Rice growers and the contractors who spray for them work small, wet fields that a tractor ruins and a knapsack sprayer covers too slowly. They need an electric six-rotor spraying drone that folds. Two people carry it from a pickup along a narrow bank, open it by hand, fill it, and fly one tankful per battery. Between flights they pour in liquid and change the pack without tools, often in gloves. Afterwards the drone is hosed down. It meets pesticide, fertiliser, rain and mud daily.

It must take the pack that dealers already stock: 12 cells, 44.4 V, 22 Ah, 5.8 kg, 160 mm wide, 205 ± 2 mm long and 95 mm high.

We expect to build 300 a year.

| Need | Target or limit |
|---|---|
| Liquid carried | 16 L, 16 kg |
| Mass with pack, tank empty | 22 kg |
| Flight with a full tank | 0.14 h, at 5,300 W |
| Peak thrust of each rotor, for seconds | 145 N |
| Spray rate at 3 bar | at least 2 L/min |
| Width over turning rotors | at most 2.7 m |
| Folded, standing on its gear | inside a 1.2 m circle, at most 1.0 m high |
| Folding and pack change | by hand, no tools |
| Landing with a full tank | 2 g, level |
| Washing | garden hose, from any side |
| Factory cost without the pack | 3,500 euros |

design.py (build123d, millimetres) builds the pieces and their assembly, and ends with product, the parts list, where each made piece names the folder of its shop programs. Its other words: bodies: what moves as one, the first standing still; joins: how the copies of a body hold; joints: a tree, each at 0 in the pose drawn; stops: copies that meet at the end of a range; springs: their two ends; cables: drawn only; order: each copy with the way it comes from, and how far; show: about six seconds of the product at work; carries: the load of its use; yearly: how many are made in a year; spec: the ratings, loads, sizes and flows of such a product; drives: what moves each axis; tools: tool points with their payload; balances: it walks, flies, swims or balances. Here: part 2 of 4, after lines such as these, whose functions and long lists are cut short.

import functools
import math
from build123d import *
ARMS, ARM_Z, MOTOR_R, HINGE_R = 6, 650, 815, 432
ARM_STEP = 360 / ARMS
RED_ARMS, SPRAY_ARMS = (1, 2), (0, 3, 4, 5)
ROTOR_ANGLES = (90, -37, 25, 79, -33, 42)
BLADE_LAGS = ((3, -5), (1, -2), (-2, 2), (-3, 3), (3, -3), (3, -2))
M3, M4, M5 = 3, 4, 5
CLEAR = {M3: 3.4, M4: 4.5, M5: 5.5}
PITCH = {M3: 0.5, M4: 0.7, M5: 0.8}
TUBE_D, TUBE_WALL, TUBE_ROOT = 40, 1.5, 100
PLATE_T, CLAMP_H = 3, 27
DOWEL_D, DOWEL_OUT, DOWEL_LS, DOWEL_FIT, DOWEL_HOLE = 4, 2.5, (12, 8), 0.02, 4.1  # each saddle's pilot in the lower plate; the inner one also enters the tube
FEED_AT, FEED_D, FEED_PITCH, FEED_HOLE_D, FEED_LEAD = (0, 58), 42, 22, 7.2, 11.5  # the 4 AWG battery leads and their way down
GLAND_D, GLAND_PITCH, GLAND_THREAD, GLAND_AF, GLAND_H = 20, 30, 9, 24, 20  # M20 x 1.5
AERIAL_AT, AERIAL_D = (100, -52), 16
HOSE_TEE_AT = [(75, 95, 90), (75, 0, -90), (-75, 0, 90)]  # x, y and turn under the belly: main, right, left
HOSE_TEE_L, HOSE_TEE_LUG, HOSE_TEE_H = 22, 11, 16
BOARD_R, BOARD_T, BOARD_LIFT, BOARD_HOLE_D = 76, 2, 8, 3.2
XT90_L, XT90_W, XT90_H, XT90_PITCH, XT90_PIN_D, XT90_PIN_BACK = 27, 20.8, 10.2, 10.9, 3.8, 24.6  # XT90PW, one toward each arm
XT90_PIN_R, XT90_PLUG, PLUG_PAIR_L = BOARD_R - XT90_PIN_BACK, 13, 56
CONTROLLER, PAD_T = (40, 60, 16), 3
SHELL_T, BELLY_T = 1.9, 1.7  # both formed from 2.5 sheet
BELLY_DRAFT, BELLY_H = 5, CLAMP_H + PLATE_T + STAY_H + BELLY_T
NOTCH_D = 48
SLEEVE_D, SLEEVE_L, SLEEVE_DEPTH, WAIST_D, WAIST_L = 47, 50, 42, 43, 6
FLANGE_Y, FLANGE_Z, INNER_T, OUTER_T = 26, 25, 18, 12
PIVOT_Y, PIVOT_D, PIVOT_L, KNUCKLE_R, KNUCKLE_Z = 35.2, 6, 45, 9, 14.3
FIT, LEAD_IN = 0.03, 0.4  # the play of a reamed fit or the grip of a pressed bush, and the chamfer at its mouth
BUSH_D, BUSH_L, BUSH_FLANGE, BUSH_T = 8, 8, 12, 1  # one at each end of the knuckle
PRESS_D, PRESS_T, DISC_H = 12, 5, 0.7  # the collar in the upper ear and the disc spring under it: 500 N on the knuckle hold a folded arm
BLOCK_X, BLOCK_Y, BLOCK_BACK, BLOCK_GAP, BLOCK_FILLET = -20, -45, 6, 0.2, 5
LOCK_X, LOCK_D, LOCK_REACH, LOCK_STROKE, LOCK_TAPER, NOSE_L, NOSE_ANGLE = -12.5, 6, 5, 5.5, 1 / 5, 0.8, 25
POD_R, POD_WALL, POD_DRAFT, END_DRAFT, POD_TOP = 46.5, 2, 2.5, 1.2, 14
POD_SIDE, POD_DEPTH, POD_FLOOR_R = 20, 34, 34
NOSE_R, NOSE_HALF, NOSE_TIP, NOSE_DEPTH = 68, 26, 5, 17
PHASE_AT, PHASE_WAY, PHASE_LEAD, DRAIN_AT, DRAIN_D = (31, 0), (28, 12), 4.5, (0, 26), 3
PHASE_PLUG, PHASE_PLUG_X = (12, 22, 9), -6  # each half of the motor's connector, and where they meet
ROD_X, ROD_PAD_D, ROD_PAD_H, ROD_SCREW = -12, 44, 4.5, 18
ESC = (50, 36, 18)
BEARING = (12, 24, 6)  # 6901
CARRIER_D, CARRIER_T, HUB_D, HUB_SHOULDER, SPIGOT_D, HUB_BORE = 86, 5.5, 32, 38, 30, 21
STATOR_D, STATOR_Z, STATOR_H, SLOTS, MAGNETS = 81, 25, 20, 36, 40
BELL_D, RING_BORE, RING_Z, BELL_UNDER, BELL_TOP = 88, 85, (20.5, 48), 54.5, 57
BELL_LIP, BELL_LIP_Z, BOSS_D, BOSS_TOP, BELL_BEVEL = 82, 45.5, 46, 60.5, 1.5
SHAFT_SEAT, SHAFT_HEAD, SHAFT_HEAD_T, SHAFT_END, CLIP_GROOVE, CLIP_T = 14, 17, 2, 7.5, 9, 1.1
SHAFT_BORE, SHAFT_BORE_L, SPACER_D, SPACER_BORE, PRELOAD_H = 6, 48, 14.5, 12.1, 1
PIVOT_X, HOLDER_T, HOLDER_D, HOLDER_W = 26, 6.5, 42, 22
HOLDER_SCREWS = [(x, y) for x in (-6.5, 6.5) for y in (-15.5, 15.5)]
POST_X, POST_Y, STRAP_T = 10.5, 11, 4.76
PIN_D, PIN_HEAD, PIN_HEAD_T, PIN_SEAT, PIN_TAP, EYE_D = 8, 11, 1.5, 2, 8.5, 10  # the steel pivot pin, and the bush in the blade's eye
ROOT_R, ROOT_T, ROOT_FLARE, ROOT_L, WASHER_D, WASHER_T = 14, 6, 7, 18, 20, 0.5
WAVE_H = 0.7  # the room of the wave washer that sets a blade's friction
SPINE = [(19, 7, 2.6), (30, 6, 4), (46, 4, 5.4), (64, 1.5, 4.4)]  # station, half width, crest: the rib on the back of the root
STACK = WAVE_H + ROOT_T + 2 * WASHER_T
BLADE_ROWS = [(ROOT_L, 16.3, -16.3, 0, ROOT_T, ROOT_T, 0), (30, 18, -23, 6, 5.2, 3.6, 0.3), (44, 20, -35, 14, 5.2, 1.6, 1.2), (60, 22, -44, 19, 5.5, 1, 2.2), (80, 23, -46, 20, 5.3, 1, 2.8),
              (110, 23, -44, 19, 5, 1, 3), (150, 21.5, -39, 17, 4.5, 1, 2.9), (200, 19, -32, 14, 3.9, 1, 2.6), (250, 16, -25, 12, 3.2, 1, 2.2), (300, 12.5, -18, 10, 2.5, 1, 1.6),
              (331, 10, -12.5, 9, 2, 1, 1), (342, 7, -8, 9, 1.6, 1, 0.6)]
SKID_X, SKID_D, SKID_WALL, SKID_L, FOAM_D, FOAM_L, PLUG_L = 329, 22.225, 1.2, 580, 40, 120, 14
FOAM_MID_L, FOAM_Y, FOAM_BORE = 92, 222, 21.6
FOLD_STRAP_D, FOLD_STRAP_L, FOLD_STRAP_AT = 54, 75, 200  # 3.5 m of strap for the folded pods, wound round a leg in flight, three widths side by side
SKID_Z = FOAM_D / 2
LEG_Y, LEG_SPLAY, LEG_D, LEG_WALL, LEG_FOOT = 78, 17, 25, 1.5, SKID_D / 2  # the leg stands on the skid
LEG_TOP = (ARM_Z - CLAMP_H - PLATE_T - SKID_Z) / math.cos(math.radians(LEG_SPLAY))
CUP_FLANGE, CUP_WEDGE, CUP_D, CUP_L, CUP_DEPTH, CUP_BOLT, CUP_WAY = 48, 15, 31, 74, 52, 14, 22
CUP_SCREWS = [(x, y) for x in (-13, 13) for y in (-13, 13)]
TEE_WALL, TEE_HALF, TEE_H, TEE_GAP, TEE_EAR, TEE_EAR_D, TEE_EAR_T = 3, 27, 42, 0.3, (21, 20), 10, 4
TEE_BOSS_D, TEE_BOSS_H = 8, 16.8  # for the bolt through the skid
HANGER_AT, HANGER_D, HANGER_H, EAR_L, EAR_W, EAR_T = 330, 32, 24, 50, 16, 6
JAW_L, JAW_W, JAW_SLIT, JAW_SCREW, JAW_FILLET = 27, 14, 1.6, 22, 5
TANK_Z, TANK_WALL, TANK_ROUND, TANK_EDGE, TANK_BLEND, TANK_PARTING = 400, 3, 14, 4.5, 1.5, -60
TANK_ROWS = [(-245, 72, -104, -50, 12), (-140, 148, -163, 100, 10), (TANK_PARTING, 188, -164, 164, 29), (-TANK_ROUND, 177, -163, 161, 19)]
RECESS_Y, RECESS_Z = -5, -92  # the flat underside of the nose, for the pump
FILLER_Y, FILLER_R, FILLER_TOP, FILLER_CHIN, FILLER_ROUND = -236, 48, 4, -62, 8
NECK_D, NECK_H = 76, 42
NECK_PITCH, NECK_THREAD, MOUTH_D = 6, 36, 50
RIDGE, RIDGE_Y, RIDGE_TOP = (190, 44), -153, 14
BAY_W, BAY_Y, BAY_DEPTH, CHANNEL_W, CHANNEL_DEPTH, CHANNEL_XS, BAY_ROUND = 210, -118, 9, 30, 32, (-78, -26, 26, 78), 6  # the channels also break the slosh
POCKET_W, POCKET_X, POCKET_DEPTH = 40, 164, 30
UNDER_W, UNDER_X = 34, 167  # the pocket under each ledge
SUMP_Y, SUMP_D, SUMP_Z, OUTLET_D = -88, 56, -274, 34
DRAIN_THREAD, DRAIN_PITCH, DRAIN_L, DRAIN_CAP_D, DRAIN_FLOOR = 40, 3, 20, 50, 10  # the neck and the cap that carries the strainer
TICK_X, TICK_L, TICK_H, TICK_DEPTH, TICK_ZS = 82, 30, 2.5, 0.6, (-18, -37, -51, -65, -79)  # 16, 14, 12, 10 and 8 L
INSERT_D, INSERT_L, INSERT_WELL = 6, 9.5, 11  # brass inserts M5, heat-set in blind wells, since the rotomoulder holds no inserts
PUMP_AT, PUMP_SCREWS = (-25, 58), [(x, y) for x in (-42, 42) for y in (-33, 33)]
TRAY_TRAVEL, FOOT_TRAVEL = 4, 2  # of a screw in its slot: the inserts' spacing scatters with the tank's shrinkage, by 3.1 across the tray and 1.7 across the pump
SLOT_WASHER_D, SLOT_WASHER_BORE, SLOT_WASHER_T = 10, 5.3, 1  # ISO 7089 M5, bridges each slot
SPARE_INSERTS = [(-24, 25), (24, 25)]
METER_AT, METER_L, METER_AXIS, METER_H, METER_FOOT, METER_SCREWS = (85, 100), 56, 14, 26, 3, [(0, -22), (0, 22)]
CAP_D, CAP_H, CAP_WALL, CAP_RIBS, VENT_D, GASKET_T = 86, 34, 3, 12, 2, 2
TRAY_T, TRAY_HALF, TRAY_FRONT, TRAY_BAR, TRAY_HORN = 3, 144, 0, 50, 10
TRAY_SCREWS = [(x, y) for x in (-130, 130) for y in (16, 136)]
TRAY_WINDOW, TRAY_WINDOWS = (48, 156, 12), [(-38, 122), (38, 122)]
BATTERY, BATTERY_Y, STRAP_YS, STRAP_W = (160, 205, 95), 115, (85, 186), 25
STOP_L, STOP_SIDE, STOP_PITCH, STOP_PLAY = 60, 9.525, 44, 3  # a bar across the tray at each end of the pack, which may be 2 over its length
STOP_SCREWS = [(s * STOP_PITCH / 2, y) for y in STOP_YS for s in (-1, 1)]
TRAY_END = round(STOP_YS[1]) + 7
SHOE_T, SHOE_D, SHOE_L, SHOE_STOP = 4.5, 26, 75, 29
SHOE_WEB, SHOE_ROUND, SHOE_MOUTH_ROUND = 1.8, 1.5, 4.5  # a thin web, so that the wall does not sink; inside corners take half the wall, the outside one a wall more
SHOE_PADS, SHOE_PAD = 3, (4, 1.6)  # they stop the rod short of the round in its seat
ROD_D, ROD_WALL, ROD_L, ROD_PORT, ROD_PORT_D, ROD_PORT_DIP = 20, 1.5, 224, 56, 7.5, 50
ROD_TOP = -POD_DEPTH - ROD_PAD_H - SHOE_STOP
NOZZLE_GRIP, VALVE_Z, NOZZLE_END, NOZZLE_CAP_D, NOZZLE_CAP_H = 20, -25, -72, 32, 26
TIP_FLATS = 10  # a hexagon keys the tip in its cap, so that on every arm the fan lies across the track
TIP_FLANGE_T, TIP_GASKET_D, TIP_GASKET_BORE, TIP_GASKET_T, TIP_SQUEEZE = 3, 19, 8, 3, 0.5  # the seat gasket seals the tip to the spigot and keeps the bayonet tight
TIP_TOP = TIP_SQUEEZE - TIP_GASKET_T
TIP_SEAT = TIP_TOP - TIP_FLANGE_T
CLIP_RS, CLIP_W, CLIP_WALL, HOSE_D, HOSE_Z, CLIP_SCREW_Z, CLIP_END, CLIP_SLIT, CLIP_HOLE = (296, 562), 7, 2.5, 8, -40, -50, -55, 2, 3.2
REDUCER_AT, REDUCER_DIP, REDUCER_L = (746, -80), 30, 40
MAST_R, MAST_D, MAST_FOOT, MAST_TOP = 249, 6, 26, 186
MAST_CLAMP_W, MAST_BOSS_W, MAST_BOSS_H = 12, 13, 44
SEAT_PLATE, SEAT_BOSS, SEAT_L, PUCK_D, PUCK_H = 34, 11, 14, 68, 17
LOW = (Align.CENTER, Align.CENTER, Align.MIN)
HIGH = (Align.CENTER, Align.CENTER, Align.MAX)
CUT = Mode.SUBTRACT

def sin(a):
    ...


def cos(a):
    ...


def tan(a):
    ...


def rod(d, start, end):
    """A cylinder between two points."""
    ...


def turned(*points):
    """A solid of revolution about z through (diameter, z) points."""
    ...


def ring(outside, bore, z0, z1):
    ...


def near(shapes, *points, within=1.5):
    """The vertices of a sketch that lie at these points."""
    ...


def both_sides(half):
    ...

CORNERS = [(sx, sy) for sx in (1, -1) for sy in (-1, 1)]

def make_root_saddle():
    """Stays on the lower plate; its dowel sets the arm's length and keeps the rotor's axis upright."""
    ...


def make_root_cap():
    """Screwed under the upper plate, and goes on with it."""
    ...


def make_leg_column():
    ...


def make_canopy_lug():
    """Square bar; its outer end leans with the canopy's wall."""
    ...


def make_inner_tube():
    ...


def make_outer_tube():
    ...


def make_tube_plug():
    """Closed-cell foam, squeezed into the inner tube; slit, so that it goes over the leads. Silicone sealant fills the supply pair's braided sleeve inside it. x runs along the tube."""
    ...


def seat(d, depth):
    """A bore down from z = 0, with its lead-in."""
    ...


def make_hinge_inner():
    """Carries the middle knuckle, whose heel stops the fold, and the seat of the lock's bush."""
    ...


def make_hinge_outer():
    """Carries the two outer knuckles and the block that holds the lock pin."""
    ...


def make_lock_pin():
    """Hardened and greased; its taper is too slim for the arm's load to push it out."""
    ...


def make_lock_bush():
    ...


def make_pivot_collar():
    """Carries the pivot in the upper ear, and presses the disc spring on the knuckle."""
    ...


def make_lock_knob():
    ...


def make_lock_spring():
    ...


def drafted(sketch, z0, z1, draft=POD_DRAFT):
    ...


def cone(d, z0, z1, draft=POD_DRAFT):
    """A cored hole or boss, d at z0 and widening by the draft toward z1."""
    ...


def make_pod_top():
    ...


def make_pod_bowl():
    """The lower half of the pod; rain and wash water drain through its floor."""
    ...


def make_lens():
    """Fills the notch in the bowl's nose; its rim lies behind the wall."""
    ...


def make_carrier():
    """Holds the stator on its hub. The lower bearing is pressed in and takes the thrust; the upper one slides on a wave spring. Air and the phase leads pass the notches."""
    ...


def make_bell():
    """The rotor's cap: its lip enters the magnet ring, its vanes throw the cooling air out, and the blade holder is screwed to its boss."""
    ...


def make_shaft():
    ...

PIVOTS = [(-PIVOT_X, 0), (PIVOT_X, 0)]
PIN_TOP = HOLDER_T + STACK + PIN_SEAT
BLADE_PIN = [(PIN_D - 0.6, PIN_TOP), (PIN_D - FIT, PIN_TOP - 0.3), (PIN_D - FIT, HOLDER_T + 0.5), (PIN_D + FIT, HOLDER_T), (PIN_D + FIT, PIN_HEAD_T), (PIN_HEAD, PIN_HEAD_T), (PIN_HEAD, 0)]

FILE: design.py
def make_blade_pin():
    """Pressed up through the holder and seated in the strap, so in double shear; the bolt pulls the strap down on its end, not on the blade."""
    with BuildPart() as part:
        add(turned((0, PIN_TOP), *BLADE_PIN, (0, 0)))
        with Locations((0, 0, PIN_TOP)):
            Cylinder(M5 / 2, PIN_TAP, align=HIGH, mode=CUT)
            Cylinder((M5 - PITCH[M5]) / 2, PIN_TAP + 1.5, align=HIGH, mode=CUT)
    return part.part


def make_blade_holder():
    """Piloted on the shaft's head; it holds the feet of both pivot pins, and the blades stop against the post between them."""
    with BuildPart() as part:
        with BuildSketch() as plan:
            SlotCenterToCenter(2 * PIVOT_X, HOLDER_W)
            Circle(HOLDER_D / 2)
            x = math.sqrt(HOLDER_D ** 2 - HOLDER_W ** 2) / 2
            fillet(near(plan.vertices(), *[(sx * x, sy * HOLDER_W / 2) for sx, sy in CORNERS]), 4)
        extrude(amount=HOLDER_T)
        with Locations((0, 0, HOLDER_T)):
            Box(2 * POST_X, 2 * POST_Y, STACK, align=LOW)
        with Locations(*PIVOTS):
            Hole(PIN_D / 2)
            Cylinder(PIN_HEAD / 2 + 0.1, PIN_HEAD_T, align=LOW, mode=CUT)
        Hole(M4 / 2)
        Cylinder(SHAFT_HEAD / 2, SHAFT_HEAD_T + 0.3, align=LOW, mode=CUT)
        with Locations(*HOLDER_SCREWS):
            Hole(CLEAR[M3] / 2)
    return part.part


STRAP_HOLES = {CLEAR[M5]: PIVOTS, CLEAR[M4]: [(0, 0)]}


def make_blade_strap():
    with BuildPart() as part:
        with BuildSketch():
            SlotCenterToCenter(2 * PIVOT_X, WASHER_D)
            for d, places in STRAP_HOLES.items():
                with Locations(*places):
                    Circle(d / 2, mode=CUT)
        extrude(amount=STRAP_T)
        with Locations(*[Pos(at) * Rot(180, 0, 0) for at in PIVOTS]):
            add(seat(PIN_D, PIN_SEAT), mode=CUT)
    return part.part


AEROFOIL = [(0, 0), (0.04, 0.42), (0.12, 0.78), (0.3, 1), (0.55, 0.82), (0.8, 0.42), (1, 0)]  # share of the chord, share of the thickness


def camber_line(x, lead, trail, pitch, thick, land, arch):
    return [Vector(x, y := lead + f * (trail - lead), y * tan(pitch) + 4 * f * (1 - f) * arch) for f, _ in AEROFOIL]


def blade_section(*row):
    """A cambered aerofoil, sheared by its pitch about the pivot's line."""
    thick, land = row[4:6]
    skin = lambda share, side: [p + (0, 0, side * (land / 2 + share * t * (thick - land))) for p, (_, t) in zip(camber_line(*row), AEROFOIL)]
    back, face, steps = skin(0.8, 1), skin(0.2, -1), [f for f, _ in AEROFOIL]
    return Wire([Edge.make_spline(back, parameters=steps), Edge.make_line(back[-1], face[-1]), Edge.make_spline(face, parameters=steps), Edge.make_line(face[0], back[0])])


def spine_section(x, half, crest):
    foot = [Vector(x, s * half, crest - 3) for s in (-1, 1)]
    return Wire([Edge.make_spline([foot[0], Vector(x, 0, crest), foot[1]]), Edge.make_line(*foot[::-1])])


@functools.cache
def make_ccw_blade():
    nx, ny, half = -ROOT_R * sin(ROOT_FLARE), ROOT_R * cos(ROOT_FLARE), BLADE_ROWS[0][1]
    with BuildPart() as part:
        with BuildSketch():
            with BuildLine():
                ThreePointArc((nx, ny), (-ROOT_R, 0), (nx, -ny))
                Polyline((nx, -ny), (ROOT_L, -half), (ROOT_L, half), (nx, ny))
            make_face()
            Circle(EYE_D / 2, mode=CUT)
        extrude(amount=ROOT_T / 2, both=True)
        add(Solid.make_loft([blade_section(*row) for row in BLADE_ROWS]))
        add(Solid.make_loft([spine_section(*row) for row in SPINE]))
    return part.part


def make_cw_blade():
    with BuildPart() as part:
        add(mirror(make_ccw_blade(), Plane.XZ, mode=Mode.PRIVATE))
    return part.part


# ================================================================ landing gear
LEG_L = LEG_TOP - CUP_L + CUP_DEPTH - LEG_FOOT
LEG_BOLT = LEG_TOP - CUP_L + CUP_BOLT - LEG_FOOT
CUP_SEAT, CUP_SEAT_D, CUP_TAP, CUP_RISE = CUP_D / 2 - 1, 10, 6.5, CUP_FLANGE / 2 * tan(LEG_SPLAY) + 1


def make_leg():
    with BuildPart() as part:
        add(ring(LEG_D, LEG_D - 2 * LEG_WALL, 0, LEG_L))
        add(rod(CLEAR[M4], (0, -LEG_D, LEG_BOLT), (0, LEG_D, LEG_BOLT)), mode=CUT)
    return part.part


def make_leg_socket():
    """Turned about the leg's axis; its top is cut at the leg's splay, and lies against the lower plate."""
    top = Plane(Rot(0, LEG_SPLAY, 0))
    with BuildPart() as part:
        add(turned((CUP_WAY, CUP_RISE), (CUP_FLANGE, CUP_RISE), (CUP_FLANGE, -CUP_WEDGE), (CUP_D, -CUP_WEDGE), (CUP_D, 0.5 - CUP_L), (CUP_D - 1, -CUP_L), (LEG_D + 1.1, -CUP_L),
                   (LEG_D + 0.1, 0.5 - CUP_L), (LEG_D + 0.1, CUP_DEPTH - CUP_L), (CUP_WAY, CUP_DEPTH - CUP_L)))
        split(bisect_by=top, keep=Keep.BOTTOM)
        for x, y in CUP_SCREWS:
            add(top * rod(M4, (x, y, 1), (x, y, -CUP_TAP)), mode=CUT)
            add(top * rod(M4 - PITCH[M4], (x, y, 1), (x, y, -CUP_TAP - 1.5)), mode=CUT)
        z = CUP_BOLT - CUP_L
        add([rod(CLEAR[M4], (0, -CUP_D, z), (0, CUP_D, z)), *[rod(CUP_SEAT_D, (0, s * CUP_SEAT, z), (0, s * CUP_D, z)) for s in (-1, 1)]], mode=CUT)
    return part.part


def tee_body(inset, past=0):
    """x along the skid, y along the leg."""
    return rod(SKID_D + 2 * (TEE_WALL - inset), (-TEE_HALF - past, 0, 0), (TEE_HALF + past, 0, 0)) + rod(LEG_D + 2 * (TEE_WALL - inset), (0, 0, 0), (0, TEE_H + past, 0))


def make_tee_half():
    """Two of these, face to face, clamp a leg and its skid."""
    with BuildPart() as part:
        add(tee_body(0))
        with BuildSketch(mode=Mode.PRIVATE) as web:
            with Locations((0, TEE_EAR[1] / 2 + 5)):
                RectangleRounded(2 * TEE_EAR[0] + TEE_EAR_D, TEE_EAR[1] + 2, TEE_EAR_D / 2 - 1)
        add(drafted(web.sketch, 0, TEE_EAR_T, 2))
        with BuildSketch(mode=Mode.PRIVATE) as outline:
            with Locations((0, (TEE_H - TEE_HALF) / 2)):
                Rectangle(2 * TEE_HALF, TEE_H + TEE_HALF)
        add(drafted(outline.sketch, 0, TEE_H, 1), mode=Mode.INTERSECT)
        add(cone(TEE_BOSS_D, TEE_BOSS_H, TEE_EAR_T))
        add(tee_body(TEE_WALL, 1), mode=CUT)
        split(bisect_by=Plane.XY.offset(TEE_GAP))
        with Locations((0, 0), *[(s * TEE_EAR[0], TEE_EAR[1]) for s in (-1, 1)]):
            Hole(CLEAR[M3] / 2)
    return part.part


def pinch_ring(outside, bore, *arms):
    """A slit ring with its jaws along +x, and arms (length, width) along -x."""
    jaw_l = JAW_L + (outside - HANGER_D) / 2
    with BuildSketch(mode=Mode.PRIVATE) as plan:
        Circle(outside / 2)
        Rectangle(jaw_l, JAW_W, align=(Align.MIN, Align.CENTER))
        roots = [(math.sqrt(outside ** 2 - JAW_W ** 2) / 2, s * JAW_W / 2) for s in (-1, 1)]
        for length, width in arms:
            Rectangle(length, width, align=(Align.MAX, Align.CENTER))
            roots += [(-math.sqrt(outside ** 2 - width ** 2) / 2, s * width / 2) for s in (-1, 1)]
            fillet(plan.vertices().group_by(Axis.X)[0], 3)
        fillet(near(plan.vertices(), *roots), JAW_FILLET)
        Circle(bore / 2, mode=CUT)
        Rectangle(jaw_l, JAW_SLIT, align=(Align.MIN, Align.CENTER), mode=CUT)
    return plan.sketch


def pinch_holes(x, z):
    return [rod(CLEAR[M3], (x, 0, z), (x, -JAW_W, z)), rod(M3, (x, 0, z), (x, JAW_W, z))]


HANGER_SCREW_ZS = (EAR_T - 6, EAR_T - HANGER_H + 6)


def make_tank_hanger():
    """Clamps a leg; a ledge of the tank rests on its ear."""
    with BuildPart() as part:
        extrude(pinch_ring(HANGER_D, LEG_D + 0.05, (EAR_L + EAR_W / 2, EAR_W)), amount=EAR_T)
        extrude(pinch_ring(HANGER_D, LEG_D + 0.05), amount=EAR_T - HANGER_H)
        with Locations((-EAR_L, 0)):
            Hole(CLEAR[M5] / 2)
        for z in HANGER_SCREW_ZS:
            add(pinch_holes(JAW_SCREW, z), mode=CUT)
    return part.part


def make_skid():
    """Drilled square to the legs' lean for the bolts of the tees."""
    with BuildPart() as part:
        add(ring(SKID_D, SKID_D - 2 * SKID_WALL, -SKID_L / 2, SKID_L / 2))
        add([rod(CLEAR[M3], (-SKID_D, 0, z), (SKID_D, 0, z)) for z in (-LEG_Y, LEG_Y)], mode=CUT)
    return part.part


def make_end_sleeve():
    return ring(FOAM_D, FOAM_BORE, -FOAM_L / 2, FOAM_L / 2)


def make_middle_sleeve():
    return ring(FOAM_D, FOAM_BORE, -FOAM_MID_L / 2, FOAM_MID_L / 2)


# ================================================================ tank
def leg_place(sx, sy):
    return Pos(sx * SKID_X, sy * LEG_Y, SKID_Z) * Rot(0, 0, 90 - sx * 90) * Rot(0, -LEG_SPLAY, 0)


def ledge_places():
    """On the leg's axis, level with the underside of the tank's ledge, in the tank's frame."""
    return [Pos(0, 0, -TANK_Z) * leg_place(*c) * Pos(0, 0, HANGER_AT + EAR_T) for c in CORNERS]


def under_tail():
    """The middle of the slope under the tail: z out of the tank, y up the slope."""
    (z0, _, y0, _, _), (z1, _, y1, _, _) = TANK_ROWS[:2]
    up = Vector(0, y1 - y0, z1 - z0).normalized()
    out = Vector(0, -up.Z, up.Y)
    return Plane(Vector(0, y0 + y1, z0 + z1) / 2 + out * TANK_ROUND, x_dir=up.cross(out), z_dir=out).location


def under_nose(x, y):
    return Pos(x, y, RECESS_Z) * Rot(180, 0, 0)


def insert_places():
    """Where the inserts sit in the tank's wall, z outward: hangers, tray, pump, flow meter, and two spare for a radar."""
    return ([at * Pos(-EAR_L, 0) * Rot(180, 0, 0) for at in ledge_places()] + [Pos(x, y) for x, y in TRAY_SCREWS]
            + [under_nose(*PUMP_AT) * Pos(x, y) for x, y in PUMP_SCREWS] + [under_nose(*METER_AT) * Pos(x, y) for x, y in METER_SCREWS]
            + [under_tail() * Pos(x, y) for x, y in SPARE_INSERTS])


def insert_boss():
    """The wall that closes round an insert's well."""
    with BuildPart(mode=Mode.PRIVATE) as part:
        with Locations((0, 0, -1)):
            Cylinder(INSERT_D / 2 + TANK_WALL, INSERT_WELL + TANK_WALL - 1, align=HIGH)
        fillet(part.faces().sort_by(Axis.Z)[0].edges(), TANK_WALL)
    return part.part


def grown(core, by):
    return offset(core, by, kind=Kind.ARC, mode=Mode.PRIVATE)


def soft_box(place, size, radius, grow):
    """A box with round edges, grown all round."""
    with BuildPart(mode=Mode.PRIVATE) as part:
        Box(*[v + 2 * grow for v in size])
        fillet(part.edges(), radius + grow)
    return place * part.part


def tank_hollows(grow):
    """The battery bay and the pump's recess; then the bay's channels, and a pocket over and under each ledge."""
    long, deep = 400, 100
    pockets = [Pos(sx * (POCKET_X + deep / 2), sy * LEG_Y, deep / 2 - POCKET_DEPTH) for sx, sy in CORNERS]
    return ([soft_box(Pos(0, BAY_Y + long / 2, deep / 2 - BAY_DEPTH), (BAY_W, long, deep), BAY_ROUND, grow),
             soft_box(Pos(0, RECESS_Y + long / 2, RECESS_Z - deep), (long + deep, long, 2 * deep), TANK_ROUND, grow)],
            [soft_box(Pos(x, BAY_Y + 10 + long / 2, deep / 2 - CHANNEL_DEPTH), (CHANNEL_W, long, deep), BAY_ROUND + 2, grow) for x in CHANNEL_XS]
            + [soft_box(at, (deep, POCKET_W, deep), BAY_ROUND, grow) for at in pockets] + [under_pocket(at, grow) for at in ledge_places()])


def under_pocket(at, grow):
    """Its roof is the ledge, square to the leg; its walls are upright."""
    x, y, z = at.position
    with BuildPart(mode=Mode.PRIVATE) as part:
        with Locations((math.copysign(UNDER_X + 50, x), y, z - 40)):
            Box(100 + 2 * grow, UNDER_W + 2 * grow, 160)
        split(bisect_by=Plane(at).offset(grow), keep=Keep.BOTTOM)
        fillet(part.edges(), BAY_ROUND + grow)
    return part.part


def creases(body, convex):
    """The sharp outside edges of a solid, or its sharp inside ones."""
    sides = {}
    for face in body.faces():
        for edge in face.edges():
            sides.setdefault(edge, []).append(face.normal_at(edge @ 0.5))
    return [e for e, n in sides.items() if n[0].get_angle(n[-1]) > 5 and body.is_inside(e @ 0.5 + (n[0] - n[-1]).normalized() * 0.3) != convex]


def tank_core():
    rows = [Wire.make_polygon([(x, y, z) for x, y in both_sides([(w - c, y0), (w, y0 + c), (w, y1 - c), (w - c, y1)])]) for z, w, y0, y1, c in TANK_ROWS]
    return Solid(Shell([Face(rows[0]), Face(rows[-1])] + [Face(Wire.make_polygon([a @ 0, a @ 1, b @ 1, b @ 0])) for low, high in zip(rows, rows[1:]) for a, b in zip(low.edges(), high.edges())])).fix()


@functools.cache
def tank_body(inset):
    """The tank's outside, or with inset its inside: 17.2 L to the mouth."""
    with BuildPart(mode=Mode.PRIVATE) as filler:
        with BuildSketch(Plane.XY.offset(FILLER_TOP - inset)):
            with Locations((0, FILLER_Y)):
                Circle(FILLER_R - inset)
                Rectangle(2 * (FILLER_R - inset), RIDGE_Y - FILLER_Y, align=(Align.CENTER, Align.MIN))
        extrude(amount=-200)
        split(bisect_by=Plane((0, FILLER_Y - FILLER_R, FILLER_CHIN), z_dir=(0, sin(38), cos(38))).offset(inset))
        fillet([e for f in filler.faces() if abs(f.normal_at().Z) > 0.5 for e in f.edges() if e.center().Y < RIDGE_Y - 1], FILLER_ROUND - inset)
    with BuildPart(mode=Mode.PRIVATE) as sump:
        with Locations((0, SUMP_Y, SUMP_Z + inset)):
            Cone(SUMP_D / 2 - 2 - inset, SUMP_D / 2 + 2 - inset, 40, align=LOW)
        fillet(sump.faces().sort_by(Axis.Z)[0].edges(), 6 - inset)
    with BuildPart(mode=Mode.PRIVATE) as part:
        add(grown(tank_core(), TANK_ROUND - inset))
        for hollows in tank_hollows(inset):
            add(hollows, mode=CUT)
            fillet(creases(part.solid(), True), TANK_EDGE - inset)
        add([filler.part, sump.part, soft_box(Pos(0, RIDGE_Y, RIDGE_TOP - 20), (*RIDGE, 40), 10, -inset)])
        fillet(creases(part.solid(), False), TANK_BLEND + inset)
    return part.part


def level_ticks():
    """Litre marks, sunk in the tail face."""
    skin = grown(tank_core(), TANK_ROUND - TICK_DEPTH)
    return [Solid.make_box(TICK_L, 30, TICK_H, Plane((TICK_X - TICK_L / 2, TANK_ROWS[-1][2] - 30, z - TICK_H / 2))) - skin for z in TICK_ZS]


def make_tank():
    with BuildPart() as part:
        add(tank_body(0))
        add(tank_body(TANK_WALL), mode=CUT)
        add(level_ticks(), mode=CUT)
        with Locations(*insert_places()):
            add(insert_boss())
            Cylinder(INSERT_D / 2, 2 * INSERT_WELL, mode=CUT)
        with Locations((0, SUMP_Y, SUMP_Z)):
            Cylinder(OUTLET_D / 2, 4 * TANK_WALL, mode=CUT)
        with Locations((0, FILLER_Y, FILLER_TOP)):
            Cylinder(MOUTH_D / 2, 4 * TANK_WALL, mode=CUT)
    return part.part


def slot_lines(screws, travel):
    """The ends of each screw's travel, on a line through the middle of the pattern."""
    middle = sum(map(Vector, screws), Vector()) / len(screws)
    return [[at + (at - middle).normalized() * s * travel / 2 for s in (-1, 1)] for at in map(Vector, screws)]


def insert_slots(screws, travel):
    """A piece with these slots stays centred on its inserts however much the tank has shrunk, and still bears on them."""
    with BuildSketch(mode=Mode.PRIVATE) as slots:
        for inner, outer in slot_lines(screws, travel):
            SlotCenterPoint((inner + outer) / 2, outer, CLEAR[M5])
    return slots.sketch


def make_battery_tray():
    """Each strap lies in a waist, between two ears."""
    half, (ear_x, ear_y), bar = BATTERY[0] / 2, TRAY_SCREWS[-1], TRAY_FRONT + TRAY_BAR
    horn = [(half, TRAY_END - 26), (half + TRAY_HORN, TRAY_END - 16), (half + TRAY_HORN, TRAY_END)]
    with BuildPart() as part:
        with BuildSketch() as plan:
            Polygon(*both_sides([(TRAY_HALF, TRAY_FRONT), (TRAY_HALF, TRAY_FRONT + 30), (half, bar + 8), (half, ear_y - 24), (ear_x + 12, ear_y - 11), (ear_x + 12, ear_y + 11), (half, ear_y + 24), *horn]), align=None)
            fillet(plan.vertices(), 8)
            add(insert_slots(TRAY_SCREWS, TRAY_TRAVEL), mode=CUT)
            with Locations(*STOP_SCREWS):
                Circle(CLEAR[M4] / 2, mode=CUT)
            with Locations(*TRAY_WINDOWS):
                RectangleRounded(*TRAY_WINDOW, mode=CUT)
        extrude(amount=TRAY_T)
    return part.part


def make_battery_stop():
    """Square bar; the pack is lifted over the front one."""
    with BuildPart() as part:
        Box(STOP_L, STOP_SIDE, STOP_SIDE)
        with GridLocations(STOP_PITCH, 0, 2, 1):
            Hole(M4 / 2)
    return part.part


# ================================================================ spray gear and mast
SHOE_BORE, SHOE_FLOOR = ROD_D + 0.1, SHOE_ROUND - SHOE_STOP


def make_rod_shoe():
    """Flanged socket of a drop rod, cored from both ends; z = 0 lies against the pod."""
    with BuildPart() as part:
        Cylinder(ROD_PAD_D / 2, SHOE_T, align=HIGH)
        add(cone(SHOE_D, -SHOE_L, -SHOE_T, 0.6))
        add([cone(SHOE_BORE, SHOE_FLOOR, -SHOE_L, 0.5), cone(SHOE_BORE, SHOE_FLOOR + SHOE_WEB, 0, 1)], mode=CUT)
        fillet(creases(part.solid(), False), SHOE_ROUND)
        fillet(part.faces().sort_by(Axis.Z)[-1].inner_wires().edges(), SHOE_MOUTH_ROUND)
        with BuildSketch(Plane.XY.offset(-SHOE_STOP)), PolarLocations(SHOE_BORE / 2 - 1, SHOE_PADS):
            Rectangle(*SHOE_PAD)
        extrude(amount=SHOE_ROUND)
        with Locations((-ROD_SCREW, 0), (ROD_SCREW, 0)):
            Hole(CLEAR[M3] / 2)
    return part.part


def through_port(t):
    """A point on the axis of the rod's slanted hose port, t inward from the wall."""
    return (ROD_WALL / 2 - ROD_D / 2 + t * cos(ROD_PORT_DIP), 0, -ROD_PORT - t * sin(ROD_PORT_DIP))


def make_drop_rod():
    with BuildPart() as part:
        add(ring(ROD_D, ROD_D - 2 * ROD_WALL, -ROD_L, 0))
        add(rod(ROD_PORT_D, through_port(-ROD_D / 2), through_port(ROD_D / 2)), mode=CUT)
    return part.part


CLIP_JAW = CLIP_SLIT / 2 + 3.5


def hose_clip_moulding():
    with BuildPart(mode=Mode.PRIVATE) as part:
        with BuildSketch():
            Circle(TUBE_D / 2 + CLIP_WALL)
            with Locations((0, HOSE_Z)):
                Circle(HOSE_D / 2 + 0.2 + CLIP_WALL)
            Rectangle(2 * CLIP_JAW, -CLIP_END, align=(Align.CENTER, Align.MAX))
            Circle(TUBE_D / 2, mode=CUT)
            with Locations((0, HOSE_Z)):
                Circle(HOSE_D / 2 + 0.2, mode=CUT)
            Rectangle(CLIP_SLIT, -CLIP_END, align=(Align.CENTER, Align.MAX), mode=CUT)
        extrude(amount=CLIP_W / 2, both=True)
    return part.part


def make_hose_clip():
    """Drawn shut round the arm by one screw, with the hose in its eye; z runs along the arm."""
    with BuildPart() as part:
        add(hose_clip_moulding())
        add(rod(CLIP_HOLE, (-CLIP_JAW, CLIP_SCREW_Z, 0), (CLIP_JAW, CLIP_SCREW_Z, 0)), mode=CUT)
    return part.part


MAST_JAW_SCREW = JAW_SCREW + (SLEEVE_D - HANGER_D) / 2
MAST_SET_X = -(MAST_FOOT + MAST_BOSS_H) / 2


def make_mast_clamp():
    with BuildPart() as part:
        extrude(pinch_ring(SLEEVE_D, TUBE_D + 0.05, (MAST_BOSS_H, MAST_BOSS_W)), amount=MAST_CLAMP_W / 2, both=True)
        add(pinch_holes(MAST_JAW_SCREW, 0), mode=CUT)
        add([rod(MAST_D + 0.1, (-MAST_FOOT, 0, 0), (-MAST_BOSS_H, 0, 0)), rod(M3, (MAST_SET_X, 0, 0), (MAST_SET_X, -MAST_BOSS_W, 0))], mode=CUT)
    return part.part


def make_mast():
    with BuildPart() as part:
        Cylinder(MAST_D / 2, MAST_TOP - MAST_FOOT, align=LOW)
    return part.part


PUCK_SEAT = [(SEAT_BOSS - 1, -SEAT_L), (SEAT_BOSS, 0.5 - SEAT_L), (SEAT_BOSS, 0), (SEAT_PLATE, 2), (SEAT_PLATE, 4)]


def make_puck_seat():
    return turned((0, 0), (MAST_D + 0.1, 0), (MAST_D + 0.1, -SEAT_L), *PUCK_SEAT, (0, 4))


# ================================================================ standard parts and bought units
@functools.cache
def make_screw(standard, d, length):
    head, high = {"ISO4762": {M3: (5.5, 3), M4: (7, 4), M5: (8.5, 5)}, "ISO7380": {M3: (5.7, 1.65), M4: (7.6, 2.2), M5: (9.5, 2.75)}}[standard][d]
    crown = [(head, 0.9 * high), (0.9 * head, high)] if standard == "ISO4762" else [(head, 0.15 * high), (0.85 * head, 0.6 * high), (0.62 * head, high)]
    with BuildPart() as part:
        add(turned((0, -length), (0.77 * d, -length), (d, 0.12 * d - length), (d, 0), (head, 0), *crown, (0, high)))
        with BuildSketch(Plane.XY.offset(high)):
            RegularPolygon(d * (0.39 if standard == "ISO4762" else 0.31), 6, major_radius=False)
        extrude(amount=-0.55 * high, mode=CUT)
    return part.part


def hexagon(flats, bore, high):
    with BuildPart() as part:
        with BuildSketch():
            RegularPolygon(flats / 2, 6, major_radius=False)
            Circle(bore / 2, mode=CUT)
        extrude(amount=high)
    return part.part


def make_lock_nut(d):
    flats, body, high = {M3: (5.5, 2.4, 4), M4: (7, 3.2, 5), M5: (8, 4.7, 6.2)}[d]
    return hexagon(flats, d, body) + ring(flats - 0.5, d, body, high)


def make_slot_washer():
    return ring(SLOT_WASHER_D, SLOT_WASHER_BORE, 0, SLOT_WASHER_T)


def make_standoff(length):
    return hexagon(5.5, M3, length)


def make_set_screw():
    return turned((0, -4), (2.3, -4), (M3, -3.6), (M3, 0), (1.5, 0), (1.5, -1.5), (0, -1.5))


def make_dowel(length):
    return turned((0, 0), (DOWEL_D - 0.8, 0), (DOWEL_D, 0.4), (DOWEL_D, length - 0.4), (DOWEL_D - 0.8, length), (0, length))


PIVOT_THREAD = 9.5


def make_pivot_screw():
    """Shoulder screw; z = 0 is the end of the shoulder. Its lock nut is run on until the disc spring lies flat, then eased by an eighth of a turn."""
    with BuildPart() as part:
        add(turned((0, -PIVOT_THREAD), (M5 - 1, -PIVOT_THREAD), (M5, 0.5 - PIVOT_THREAD), (M5, 0), (PIVOT_D, 0), (PIVOT_D, PIVOT_L), (10, PIVOT_L), (10, PIVOT_L + 4), (9, PIVOT_L + 4.5), (0, PIVOT_L + 4.5)))
        with BuildSketch(Plane.XY.offset(PIVOT_L + 4.5)):
            RegularPolygon(1.5, 6, major_radius=False)
        extrude(amount=-2.5, mode=CUT)
    return part.part


def make_pivot_bush():
    return turned((PIVOT_D + FIT, -BUSH_L + BUSH_T), (BUSH_D, -BUSH_L + BUSH_T), (BUSH_D, 0), (BUSH_FLANGE, 0), (BUSH_FLANGE, BUSH_T - 0.3), (BUSH_FLANGE - 1, BUSH_T), (PIVOT_D + FIT, BUSH_T))

def make_disc_spring():
    """As fitted, 0.25 lower than free."""
    return turned((PIVOT_D + 0.2, 0), (PRESS_D - 0.1, DISC_H - 0.6), (PRESS_D - 0.1, DISC_H), (PIVOT_D + 0.2, 0.6))


def make_blade_bush():
    return ring(EYE_D, PIN_D + FIT, -ROOT_T / 2, ROOT_T / 2)


def make_wave_washer():
    return ring(16, 8.4, 0, 0.5)


def make_preload_spring():
    return ring(BEARING[1] - 0.4, BEARING[1] - 4, 0, PRELOAD_H)


def make_blade_washer():
    return ring(WASHER_D, PIN_D + 0.1, 0, WASHER_T)


def make_inner_race():
    return ring(15.8, BEARING[0], 0, BEARING[2])


def make_outer_race():
    return ring(BEARING[1], 15.9, 0, BEARING[2])


def make_shaft_clip():
    with BuildPart() as part:
        add(ring(18.5, CLIP_GROOVE, 0, CLIP_T))
        Box(20, 0.85 * CLIP_GROOVE, 4, align=(Align.MIN, Align.CENTER, Align.CENTER), mode=CUT)
    return part.part


def make_stator():
    """Laminations with a spoked hub, and a coil on each tooth."""
    with BuildPart() as part:
        with BuildSketch(Plane.XY.offset(STATOR_Z)):
            Circle(29)
            with PolarLocations(34, SLOTS):
                Rectangle(11, 2.6)
            with PolarLocations(STATOR_D / 2 - 0.9, SLOTS):
                Rectangle(1.6, 5.4)
            with PolarLocations(22, 6):
                Circle(4, mode=CUT)
            Circle(HUB_D / 2, mode=CUT)
        extrude(amount=STATOR_H)
        with Locations((0, 0, STATOR_Z + STATOR_H / 2)), PolarLocations(34, SLOTS):
            Box(8.4, 4.8, STATOR_H + 6)
    return part.part


def make_magnet_ring():
    """Steel ring with its magnets bonded in."""
    with BuildPart() as part:
        add(ring(BELL_D, RING_BORE, *RING_Z))
        with Locations((0, 0, STATOR_Z + STATOR_H / 2)), PolarLocations(STATOR_D / 2 + 1.3, MAGNETS):
            Box(1.8, 5.4, STATOR_H)
    return part.part


def cased(size, radius=3):
    """A potted or cased electronic unit."""
    with BuildPart() as part:
        with BuildSketch():
            RectangleRounded(size[0], size[1], radius)
        extrude(amount=size[2])
    return part.part


def make_flight_controller():
    with BuildPart() as part:
        add(cased(CONTROLLER))
        with Locations((0, CONTROLLER[1] / 2, CONTROLLER[2] / 2), (0, -CONTROLLER[1] / 2, CONTROLLER[2] / 2)):
            Box(CONTROLLER[0] - 10, 6, 8, mode=CUT)  # the two rows of keyed signal sockets
    return part.part


def keyed(wide, high, x0, x1, inset=0):
    """The outline of a connector that goes together one way only."""
    with BuildPart(mode=Mode.PRIVATE) as part:
        with BuildSketch(Plane.YZ.offset(x0)) as plan, Locations((0, high / 2)):
            Rectangle(wide - 2 * inset, high - 2 * inset)
            chamfer(plan.vertices().group_by(Axis.X)[-1], (high - 2 * inset) / 4)
        extrude(amount=x1 - x0)
    return part.part


def keyed_socket(long, wide, high):
    return keyed(wide, high, -long, 0) - keyed(wide, high, -6, 0, 1)


def keyed_plug(long, wide, high):
    return keyed(wide, high, 0, long) + keyed(wide, high, -6, 0, 0.98)


def make_arm_socket():
    return keyed_socket(XT90_L, XT90_W, XT90_H)


def make_arm_plug():
    return keyed_plug(XT90_PLUG, XT90_W, XT90_H)


def make_phase_socket():
    return keyed_socket(*PHASE_PLUG)


def make_phase_plug():
    return keyed_plug(*PHASE_PLUG)


def make_phase_grommet():
    """Lines the slot in the pod's roof; slit, so that it goes over the three leads."""
    with BuildPart() as part:
        for z, high, grow in ((-POD_WALL - 1, 1, 2), (-POD_WALL, POD_WALL, 0), (0, 1, 3)):
            with BuildSketch(Plane.XY.offset(z)):
                SlotOverall(PHASE_WAY[0] + grow, PHASE_WAY[1] + grow, rotation=90)
                SlotOverall(3 * PHASE_LEAD + 1, PHASE_LEAD + 0.2, rotation=90, mode=CUT)
            extrude(amount=high)
    return part.part


def make_battery_plug():
    half = PLUG_PAIR_L / 2
    return turned((0, -half), (13, -half), (17, 9 - half), (17, -1), (15.5, 0), (17, 1), (17, half - 9), (13, half), (0, half))


def make_gland():
    """Seals and grips a battery lead; z = 0 lies against the belly."""
    bore = FEED_LEAD + 0.1
    return hexagon(GLAND_AF, bore, 4).moved(Pos(0, 0, -4)) + turned((bore, GLAND_THREAD), (GLAND_D, GLAND_THREAD), (GLAND_D, -7), (GLAND_AF, -7), (GLAND_AF, 5 - GLAND_H), (bore + 4, -GLAND_H), (bore, -GLAND_H))


def make_gland_nut():
    return hexagon(GLAND_AF + 1, GLAND_D, 5)


def make_grommet():
    bore, inside = TUBE_D - 1, -SHELL_T - NOTCH_D / 2 * tan(BELLY_DRAFT) - 0.4
    return turned((bore, inside - 2), (52, inside - 2), (52, inside), (NOTCH_D, inside), (NOTCH_D, 0.1), (58, 0.1), (58, 2.5), (54, 4.5), (bore, 4.5))


def make_lead_grommet(*leads):
    """Its membrane is pierced for each lead: x and diameter."""
    with BuildPart() as part:
        add(turned((0, -2), (AERIAL_D + 5, -2), (AERIAL_D + 5, 0), (AERIAL_D, 0), (AERIAL_D, BELLY_T), (AERIAL_D + 2, BELLY_T), (AERIAL_D - 1, BELLY_T + 3), (0, BELLY_T + 3)))
        for x, d in leads:
            with Locations((x, 0)):
                Hole(d / 2)
    return part.part


def make_skid_plug():
    bore = SKID_D - 2 * SKID_WALL + 0.6  # over its ribs
    return turned((0, -14), (bore - 2, -14), (bore, -12), (bore, 0), (SKID_D + 2, 0), (SKID_D + 2, PLUG_L - 2), (SKID_D - 2, PLUG_L), (0, PLUG_L))


def make_tank_insert():
    return ring(INSERT_D, M5, -INSERT_L, 0)


def make_filler_neck():
    """Spin-weld neck, piloted in the tank's mouth."""
    return turned((MOUTH_D - 4, -4), (MOUTH_D - 0.1, -4), (MOUTH_D - 0.1, 0), (NECK_D + 3, 0), (NECK_D + 3, 2), (NECK_D, 4), (NECK_D, NECK_H), (NECK_D - 8, NECK_H), (NECK_D - 6, 10), (MOUTH_D - 4, 2))


CAP_SKIRT = CAP_H - CAP_WALL


def make_filler_cap():
    """Vented screw cap; z = 0 is its rim."""
    with BuildPart() as part:
        add(turned((NECK_D, 0), (CAP_D - 2, 0), (CAP_D - 3.4, CAP_H), (VENT_D, CAP_H), (VENT_D, CAP_SKIRT), (NECK_D, CAP_SKIRT)))
        fillet(part.faces().sort_by(Axis.Z)[-1].outer_wire().edges(), 3)
        with PolarLocations(CAP_D / 2 - 2.2, CAP_RIBS):
            Cone(2, 1.4, CAP_H - 5, align=LOW)
    return part.part


def make_cap_gasket():
    return ring(NECK_D + 0.5, NECK_D - 12, 0, GASKET_T)


G38, ELBOW_DROP, ELBOW_L, STRAINER_D, STRAINER_H = 16.66, 26, 32, 24, 48
DRAIN_SKIRT, OUTLET_BORE = DRAIN_L - 4, OUTLET_D - 4


def make_outlet():
    """Spin-weld neck under the sump."""
    return turned((OUTLET_BORE, TANK_WALL), (OUTLET_D - 0.1, TANK_WALL), (OUTLET_D - 0.1, 0), (DRAIN_THREAD + 4, 0), (DRAIN_THREAD + 4, -2), (DRAIN_THREAD, -3), (DRAIN_THREAD, -DRAIN_L), (OUTLET_BORE, -DRAIN_L))


def make_strainer_cap():
    """Unscrews with its strainer, for cleaning and to rinse the tank out; z = 0 is the gasket's seat, and the port is G3/8."""
    with BuildPart() as part:
        add(turned((G38, -DRAIN_FLOOR), (DRAIN_CAP_D - 6, -DRAIN_FLOOR), (DRAIN_CAP_D - 4, -1), (DRAIN_CAP_D, -1), (DRAIN_CAP_D, DRAIN_SKIRT), (DRAIN_THREAD, DRAIN_SKIRT), (DRAIN_THREAD, 0),
                   (STRAINER_D, 0), (STRAINER_D, STRAINER_H), (0, STRAINER_H), (0, STRAINER_H - 2), (STRAINER_D - 4, STRAINER_H - 2), (STRAINER_D - 4, 0), (G38, 0)))
        with PolarLocations(STRAINER_D / 2, 4):
            Box(STRAINER_D / 3, 11, STRAINER_H - 4, align=LOW, mode=CUT)
    return part.part


def make_strainer_gasket():
    return ring(DRAIN_THREAD + 0.4, OUTLET_BORE, 0, GASKET_T)


def push_in(d, length):
    """One leg of a push-in fitting for a hose of diameter d, along z."""
    return turned((0, 0), (d + 4, 0), (d + 4, length - 13), (d + 7, length - 11), (d + 7, length), (0, length))


def make_collet(d):
    return ring(d + 6, d + 0.2, 0, 3.5)


def make_elbow():
    with BuildPart() as part:
        add([rod(G38, (0, 0, 9), (0, 0, 0)), hexagon(19, 10, 6).moved(Pos(0, 0, -6)), rod(17, (0, 0, -5), (0, 0, -ELBOW_DROP - 8))])
        add(Pos(0, 0, -ELBOW_DROP) * Rot(0, 90, 0) * push_in(12, ELBOW_L))
        add([rod(10, (0, 0, 9), (0, 0, -ELBOW_DROP - 5)), rod(12.2, (0, 0, -ELBOW_DROP), (ELBOW_L, 0, -ELBOW_DROP))], mode=CUT)
    return part.part


def make_hose_tee():
    with BuildPart() as part:
        for turn in (Rot(0, 90, 0), Rot(0, -90, 0), Rot(-90, 0, 0)):
            add(turn * push_in(HOSE_D, HOSE_TEE_L))
        Box(HOSE_TEE_LUG, HOSE_TEE_LUG, 6, align=(Align.MIN, Align.MIN, Align.CENTER))
        with Locations((HOSE_TEE_LUG, HOSE_TEE_LUG)):
            Cylinder(4, HOSE_TEE_H)
            Hole(CLEAR[M3] / 2)
        add([rod(HOSE_D + 0.2, (-HOSE_TEE_L, 0, 0), (HOSE_TEE_L, 0, 0)), rod(HOSE_D + 0.1, (0, 0, 0), (0, HOSE_TEE_L, 0))], mode=CUT)
    return part.part


def make_reducer():
    with BuildPart() as part:
        add([push_in(HOSE_D, REDUCER_L / 2), Rot(180, 0, 0) * push_in(HOSE_D, REDUCER_L / 2)])
        Hole(HOSE_D / 2 + 0.1)
    return part.part


PUMP_BASE, PUMP_AXIS, PUMP_PORT = 3, 28, 78


def make_pump_housing():
    """Diaphragm head at -x, brushless motor and its controller at +x, on one slotted foot."""
    with BuildPart() as part:
        add(cased((100, 80, PUMP_BASE), 6))
        add(rod(48, (-10, 0, PUMP_AXIS - 1.5), (62, 0, PUMP_AXIS - 1.5)))
        with Locations((-36, 0, 0)):
            add(cased((54, 50, 54), 6))
        add([rod(18, (-60, 0, PUMP_AXIS), (-PUMP_PORT, 0, PUMP_AXIS)), rod(15, (-25, -20, PUMP_AXIS), (-25, -42, PUMP_AXIS))])
        add([rod(12.2, (-62, 0, PUMP_AXIS), (-PUMP_PORT, 0, PUMP_AXIS)), rod(HOSE_D + 0.2, (-25, -27, PUMP_AXIS), (-25, -42, PUMP_AXIS))], mode=CUT)
        add([rod(30.2, (-2, 0, PUMP_AXIS), (50, 0, PUMP_AXIS)), rod(8.1, (-45, 0, PUMP_AXIS), (62, 0, PUMP_AXIS)), rod(26, (-36, 0, PUMP_AXIS), (-24, 0, PUMP_AXIS))], mode=CUT)
        extrude(insert_slots(PUMP_SCREWS, FOOT_TRAVEL), amount=PUMP_BASE, mode=CUT)
    return part.part


def make_pump_rotor():
    """Rotor, shaft and the eccentric that works the diaphragm."""
    with BuildPart() as part:
        add([rod(29.6, (-1.9, 0, PUMP_AXIS), (49.9, 0, PUMP_AXIS)), rod(8, (-44, 0, PUMP_AXIS), (55, 0, PUMP_AXIS)), rod(19, (-34, 2, PUMP_AXIS), (-26, 2, PUMP_AXIS))])
    return part.part


def make_flow_meter():
    with BuildPart() as part:
        add([cased((22, 56, METER_FOOT)), rod(32, (0, 0, 0), (0, 0, METER_H)), *[Pos(0, 0, METER_AXIS) * Rot(0, s * 90, 0) * push_in(HOSE_D, METER_L / 2) for s in (-1, 1)]])
        add(rod(HOSE_D + 0.2, (-METER_L, 0, METER_AXIS), (METER_L, 0, METER_AXIS)), mode=CUT)
        extrude(insert_slots(METER_SCREWS, FOOT_TRAVEL), amount=METER_FOOT, mode=CUT)
    return part.part


def make_battery():
    with BuildPart() as part:
        Box(*BATTERY, align=LOW)
        fillet(part.edges().filter_by(Axis.Z), 6)
    return part.part


def make_battery_strap():
    with BuildPart() as part:
        with BuildSketch(Plane.XZ), Locations((0, (BATTERY[2] - TRAY_T) / 2)):
            RectangleRounded(BATTERY[0] + 3, BATTERY[2] + TRAY_T + 3, 1.5)
            Rectangle(BATTERY[0], BATTERY[2] + TRAY_T, mode=CUT)
        extrude(amount=STRAP_W / 2, both=True)
    return part.part


def make_fold_strap():
    """As rolled up on its leg; on the ground it goes round the six folded pods."""
    return ring(FOLD_STRAP_D, LEG_D + 0.05, 0, FOLD_STRAP_L)


NOZZLE_SCREW = (-14, NOZZLE_GRIP - 6)
BAYONET_D, BAYONET_R, BAYONET_Z = 4, 12.5, 5


def make_nozzle_body():
    """Clamp collar for the rod, diaphragm check valve toward the hub, and bayonet spigot; z = 0 is the rod's end."""
    with BuildPart() as part:
        add(turned((0, NOZZLE_END), (20, NOZZLE_END), (20, -58), (26, -58), (26, -54), (17, -50), (17, -12), (25, -6), (25, NOZZLE_GRIP), (0, NOZZLE_GRIP)))
        with Locations((0, 0, -56)), PolarLocations(13, 12):
            Box(4, 3, 4)
        with Locations((NOZZLE_SCREW[0], 0, NOZZLE_SCREW[1])):
            Box(10, 10, 10)
        add(rod(BAYONET_D, (-BAYONET_R, 0, NOZZLE_END + BAYONET_Z), (BAYONET_R, 0, NOZZLE_END + BAYONET_Z)))
        with Locations(Pos(0, 0, VALVE_Z) * Rot(0, -90, 0)):
            add(turned((0, -11), (15, -11), (22, -6), (22, 12), (38, 13), (38, 28), (34, 30), (22, 30), (21, 43), (0, 43)))
            with Locations((0, 0, 21)), PolarLocations(19, 8):
                Box(3, 3, 13)
        add([rod(ROD_D, (0, 0, 0), (0, 0, NOZZLE_GRIP)), rod(6.2, (0, 0, 0), (0, 0, NOZZLE_END))], mode=CUT)
        with Locations((-15, 0, NOZZLE_GRIP)):
            Box(14, 1.2, NOZZLE_GRIP - 2, align=HIGH, mode=CUT)
        x, z = NOZZLE_SCREW
        add([rod(CLEAR[M3], (x, 0, z), (x, -5, z)), rod(6, (x, -5, z), (x, -15, z)), rod(M3, (x, 0, z), (x, 15, z))], mode=CUT)
    return part.part


def make_nozzle_cap():
    """Winged quarter-turn cap; z = 0 is the end of the spigot."""
    top, low = 12, 12 - NOZZLE_CAP_H
    with BuildPart() as part:
        add(turned((20, top), (NOZZLE_CAP_D, top), (NOZZLE_CAP_D, top - 5), (NOZZLE_CAP_D - 2, top - 6), (NOZZLE_CAP_D - 3, low + 4), (22, low), (0, low), (0, TIP_SEAT), (20, TIP_SEAT)))
        with BuildSketch():
            RegularPolygon(TIP_FLATS / 2 + 0.1, 6, major_radius=False)
        extrude(amount=low, mode=CUT)
        with BuildSketch(Plane.YZ):
            for s in (-1, 1):
                Polygon(*[(s * y, z) for y, z in ((13, low + 3), (23, low + 3), (21, top - 9), (13, top - 4))][::s], align=None)
        extrude(amount=1.5, both=True)
        with Locations((0, 0, BAYONET_Z - BAYONET_D / 2)):  # the lugs enter along y, and turn a quarter to their stops
            Box(BAYONET_D + 0.4, 2 * BAYONET_R + 1, top, align=LOW, mode=CUT)
        with BuildSketch(Plane.XY.offset(BAYONET_Z - BAYONET_D / 2)):
            Circle(BAYONET_R + 0.5)
            with Locations(*[(s * (BAYONET_D / 2 + 10), -s * (BAYONET_D / 2 + 10)) for s in (-1, 1)]):
                Rectangle(20, 20, mode=CUT)
        extrude(amount=BAYONET_D, mode=CUT)
    return part.part


def make_spray_tip():
    """Its fan lies along x."""
    with BuildPart() as part:
        add([turned((0, -16), (7, -16), (TIP_FLATS - 1, -14), (TIP_FLATS - 1, TIP_SEAT), (15, TIP_SEAT), (15, TIP_TOP), (0, TIP_TOP)), hexagon(TIP_FLATS, 5, 14 + TIP_SEAT).moved(Pos(0, 0, -14))])
        add(turned((0, -16), (1, -16), (1, -14), (5, -12), (5, 0), (0, 0)), mode=CUT)
        with Locations((0, 0, -16)):
            Box(12, 1.2, 3, mode=CUT)
    return part.part


def make_tip_gasket():
    return ring(TIP_GASKET_D, TIP_GASKET_BORE, 0, TIP_GASKET_T)


def make_puck():
    with BuildPart() as part:
        add(turned((0, 0), (PUCK_D - 16, 0), (PUCK_D, 5), (PUCK_D, 9), (PUCK_D - 8, PUCK_H - 3), (50, PUCK_H - 1), (50, PUCK_H - 2.5), (47, PUCK_H - 2.5), (47, PUCK_H - 0.5), (24, PUCK_H), (0, PUCK_H)))
    return part.part


# ================================================================ where everything sits
ALL = range(ARMS)
HUB = Pos(0, 0, ARM_Z)
ARM = [HUB * Rot(0, 0, k * ARM_STEP) for k in ALL]
HINGE = [at * Pos(HINGE_R, 0, 0) for at in ARM]
LOCK = [at * Pos(LOCK_X, -FLANGE_Y - BLOCK_GAP, 0) * Rot(90, 0, 0) for at in HINGE]
POD = [at * Pos(MOTOR_R, 0, 0) for at in ARM]
ROTOR = [POD[k] * Rot(0, 0, ROTOR_ANGLES[k] - k * ARM_STEP) for k in ALL]
HOLDER = [at * Pos(0, 0, BOSS_TOP) for at in ROTOR]
BLADE = [[at * Rot(0, 0, turn) * Pos(PIVOT_X, 0, HOLDER_T + (STACK + WAVE_H) / 2) * Rot(0, 0, lag) for turn, lag in zip((0, 180), lags)] for at, lags in zip(HOLDER, BLADE_LAGS)]
FLIP = Rot(180, 0, 0)
LOWER_Z, BOARD_Z = -CLAMP_H - PLATE_T, BOARD_LIFT - CLAMP_H
BOARD = HUB * Pos(0, 0, BOARD_Z + BOARD_T)
LEGS = [leg_place(*c) for c in CORNERS]
TEES = [at * Plane.YZ.location for at in LEGS]
SKIDS = [Pos(s * SKID_X, 0, SKID_Z) * Rot(0, -s * LEG_SPLAY, 0) * Rot(90, 0, 0) for s in (1, -1)]
TANK = Pos(0, 0, TANK_Z)
INSERTS = [TANK * at for at in insert_places()]
PUMP, METER = TANK * under_nose(*PUMP_AT), TANK * under_nose(*METER_AT)
GASKET_SQUEEZE = 0.3
OUTLET = TANK * Pos(0, SUMP_Y, SUMP_Z)
DRAIN = OUTLET * Pos(0, 0, GASKET_SQUEEZE - GASKET_T - DRAIN_L)
ELBOW = DRAIN * Pos(0, 0, -DRAIN_FLOOR) * Rot(0, 0, 215)
NECK = TANK * Pos(0, FILLER_Y, FILLER_TOP)
CAP = NECK * Pos(0, 0, NECK_H + GASKET_T - GASKET_SQUEEZE - CAP_SKIRT)
SHOES = [POD[k] * Pos(ROD_X, 0, -POD_DEPTH - ROD_PAD_H) for k in SPRAY_ARMS]
NOZZLES = [POD[k] * Pos(ROD_X, 0, ROD_TOP - ROD_L) for k in SPRAY_ARMS]
CLIPS = [ARM[k] * Pos(r, 0, 0) * Plane.YZ.location for k in SPRAY_ARMS for r in CLIP_RS]
REDUCERS = [ARM[k] * Pos(REDUCER_AT[0], 0, REDUCER_AT[1]) * Rot(0, 90 + REDUCER_DIP, 0) for k in SPRAY_ARMS]
MAST = ARM[0] * Pos(MAST_R, 0, 0)
MAST_CLAMP = MAST * Rot(0, 90, 0)
HOSE_TEES = [HUB * Pos(x, y, -BELLY_H - HOSE_TEE_H / 2) * Rot(0, 0, turn) for x, y, turn in HOSE_TEE_AT]
PLUGS = [Pos(-215, 116, 385), Pos(-232, 146, 380)]
LAMP, LAMP_X = (5, 30, 11), 57
LAMP_LEAN = math.degrees(math.atan(2 / (NOSE_R - POD_R + 4)))
LAMP_Z = 1.07 * POD_WALL - NOSE_DEPTH - (NOSE_R - LAMP_X) * tan(LAMP_LEAN)
ESC_Z = POD_WALL - POD_DEPTH
ESC_TOP = ESC_Z + ESC[2]
QUARTERS = [FLIP, Pos(), Rot(0, 0, 180), Rot(0, 180, 0)]  # turn a piece for the nose's right corner to each of CORNERS
KNUCKLE_ENDS = [turn * Pos(0, 0, KNUCKLE_Z) for turn in (Pos(), FLIP)]
PUMP_LEADS, AERIAL_LEAD = ((-2.5, 5), (3, 3)), (0, 3.5)

if __name__ == "__main__":
    cap_screw, button = (functools.partial(make_screw, standard) for standard in ("ISO4762", "ISO7380"))
    saddle, root_cap, column, lug, inner_tube, outer_tube, tube_plug = make_root_saddle(), make_root_cap(), make_leg_column(), make_canopy_lug(), make_inner_tube(), make_outer_tube(), make_tube_plug()
    hinge_inner, hinge_outer, lock_pin, knob, spring = make_hinge_inner(), make_hinge_outer(), make_lock_pin(), make_lock_knob(), make_lock_spring()
    pod_top, pod_bowl, lens, carrier, bell, shaft = make_pod_top(), make_pod_bowl(), make_lens(), make_carrier(), make_bell(), make_shaft()
    stator, magnet_ring, inner_race, outer_race, shaft_clip = make_stator(), make_magnet_ring(), make_inner_race(), make_outer_race(), make_shaft_clip()
    holder, strap, ccw_blade, cw_blade, washer = make_blade_holder(), make_blade_strap(), make_ccw_blade(), make_cw_blade(), make_blade_washer()
    leg, leg_socket, tee_half, hanger, skid = make_leg(), make_leg_socket(), make_tee_half(), make_tank_hanger(), make_skid()
    end_sleeve, middle_sleeve, skid_plug, insert, grommet = make_end_sleeve(), make_middle_sleeve(), make_skid_plug(), make_tank_insert(), make_grommet()
    shoe, drop_rod, clip, nozzle, nozzle_cap, tip, tip_gasket = make_rod_shoe(), make_drop_rod(), make_hose_clip(), make_nozzle_body(), make_nozzle_cap(), make_spray_tip(), make_tip_gasket()
    reducer, collet, hose_tee, battery_strap, battery_plug = make_reducer(), make_collet(HOSE_D), make_hose_tee(), make_battery_strap(), make_battery_plug()
    esc, lamp, socket, plug, phase_socket, phase_plug, phase_grommet = cased(ESC), cased(LAMP, 1), make_arm_socket(), make_arm_plug(), make_phase_socket(), make_phase_plug(), make_phase_grommet()
    pivot_screw, pivot_bush, pivot_collar, disc_spring, lock_bush = make_pivot_screw(), make_pivot_bush(), make_pivot_collar(), make_disc_spring(), make_lock_bush()
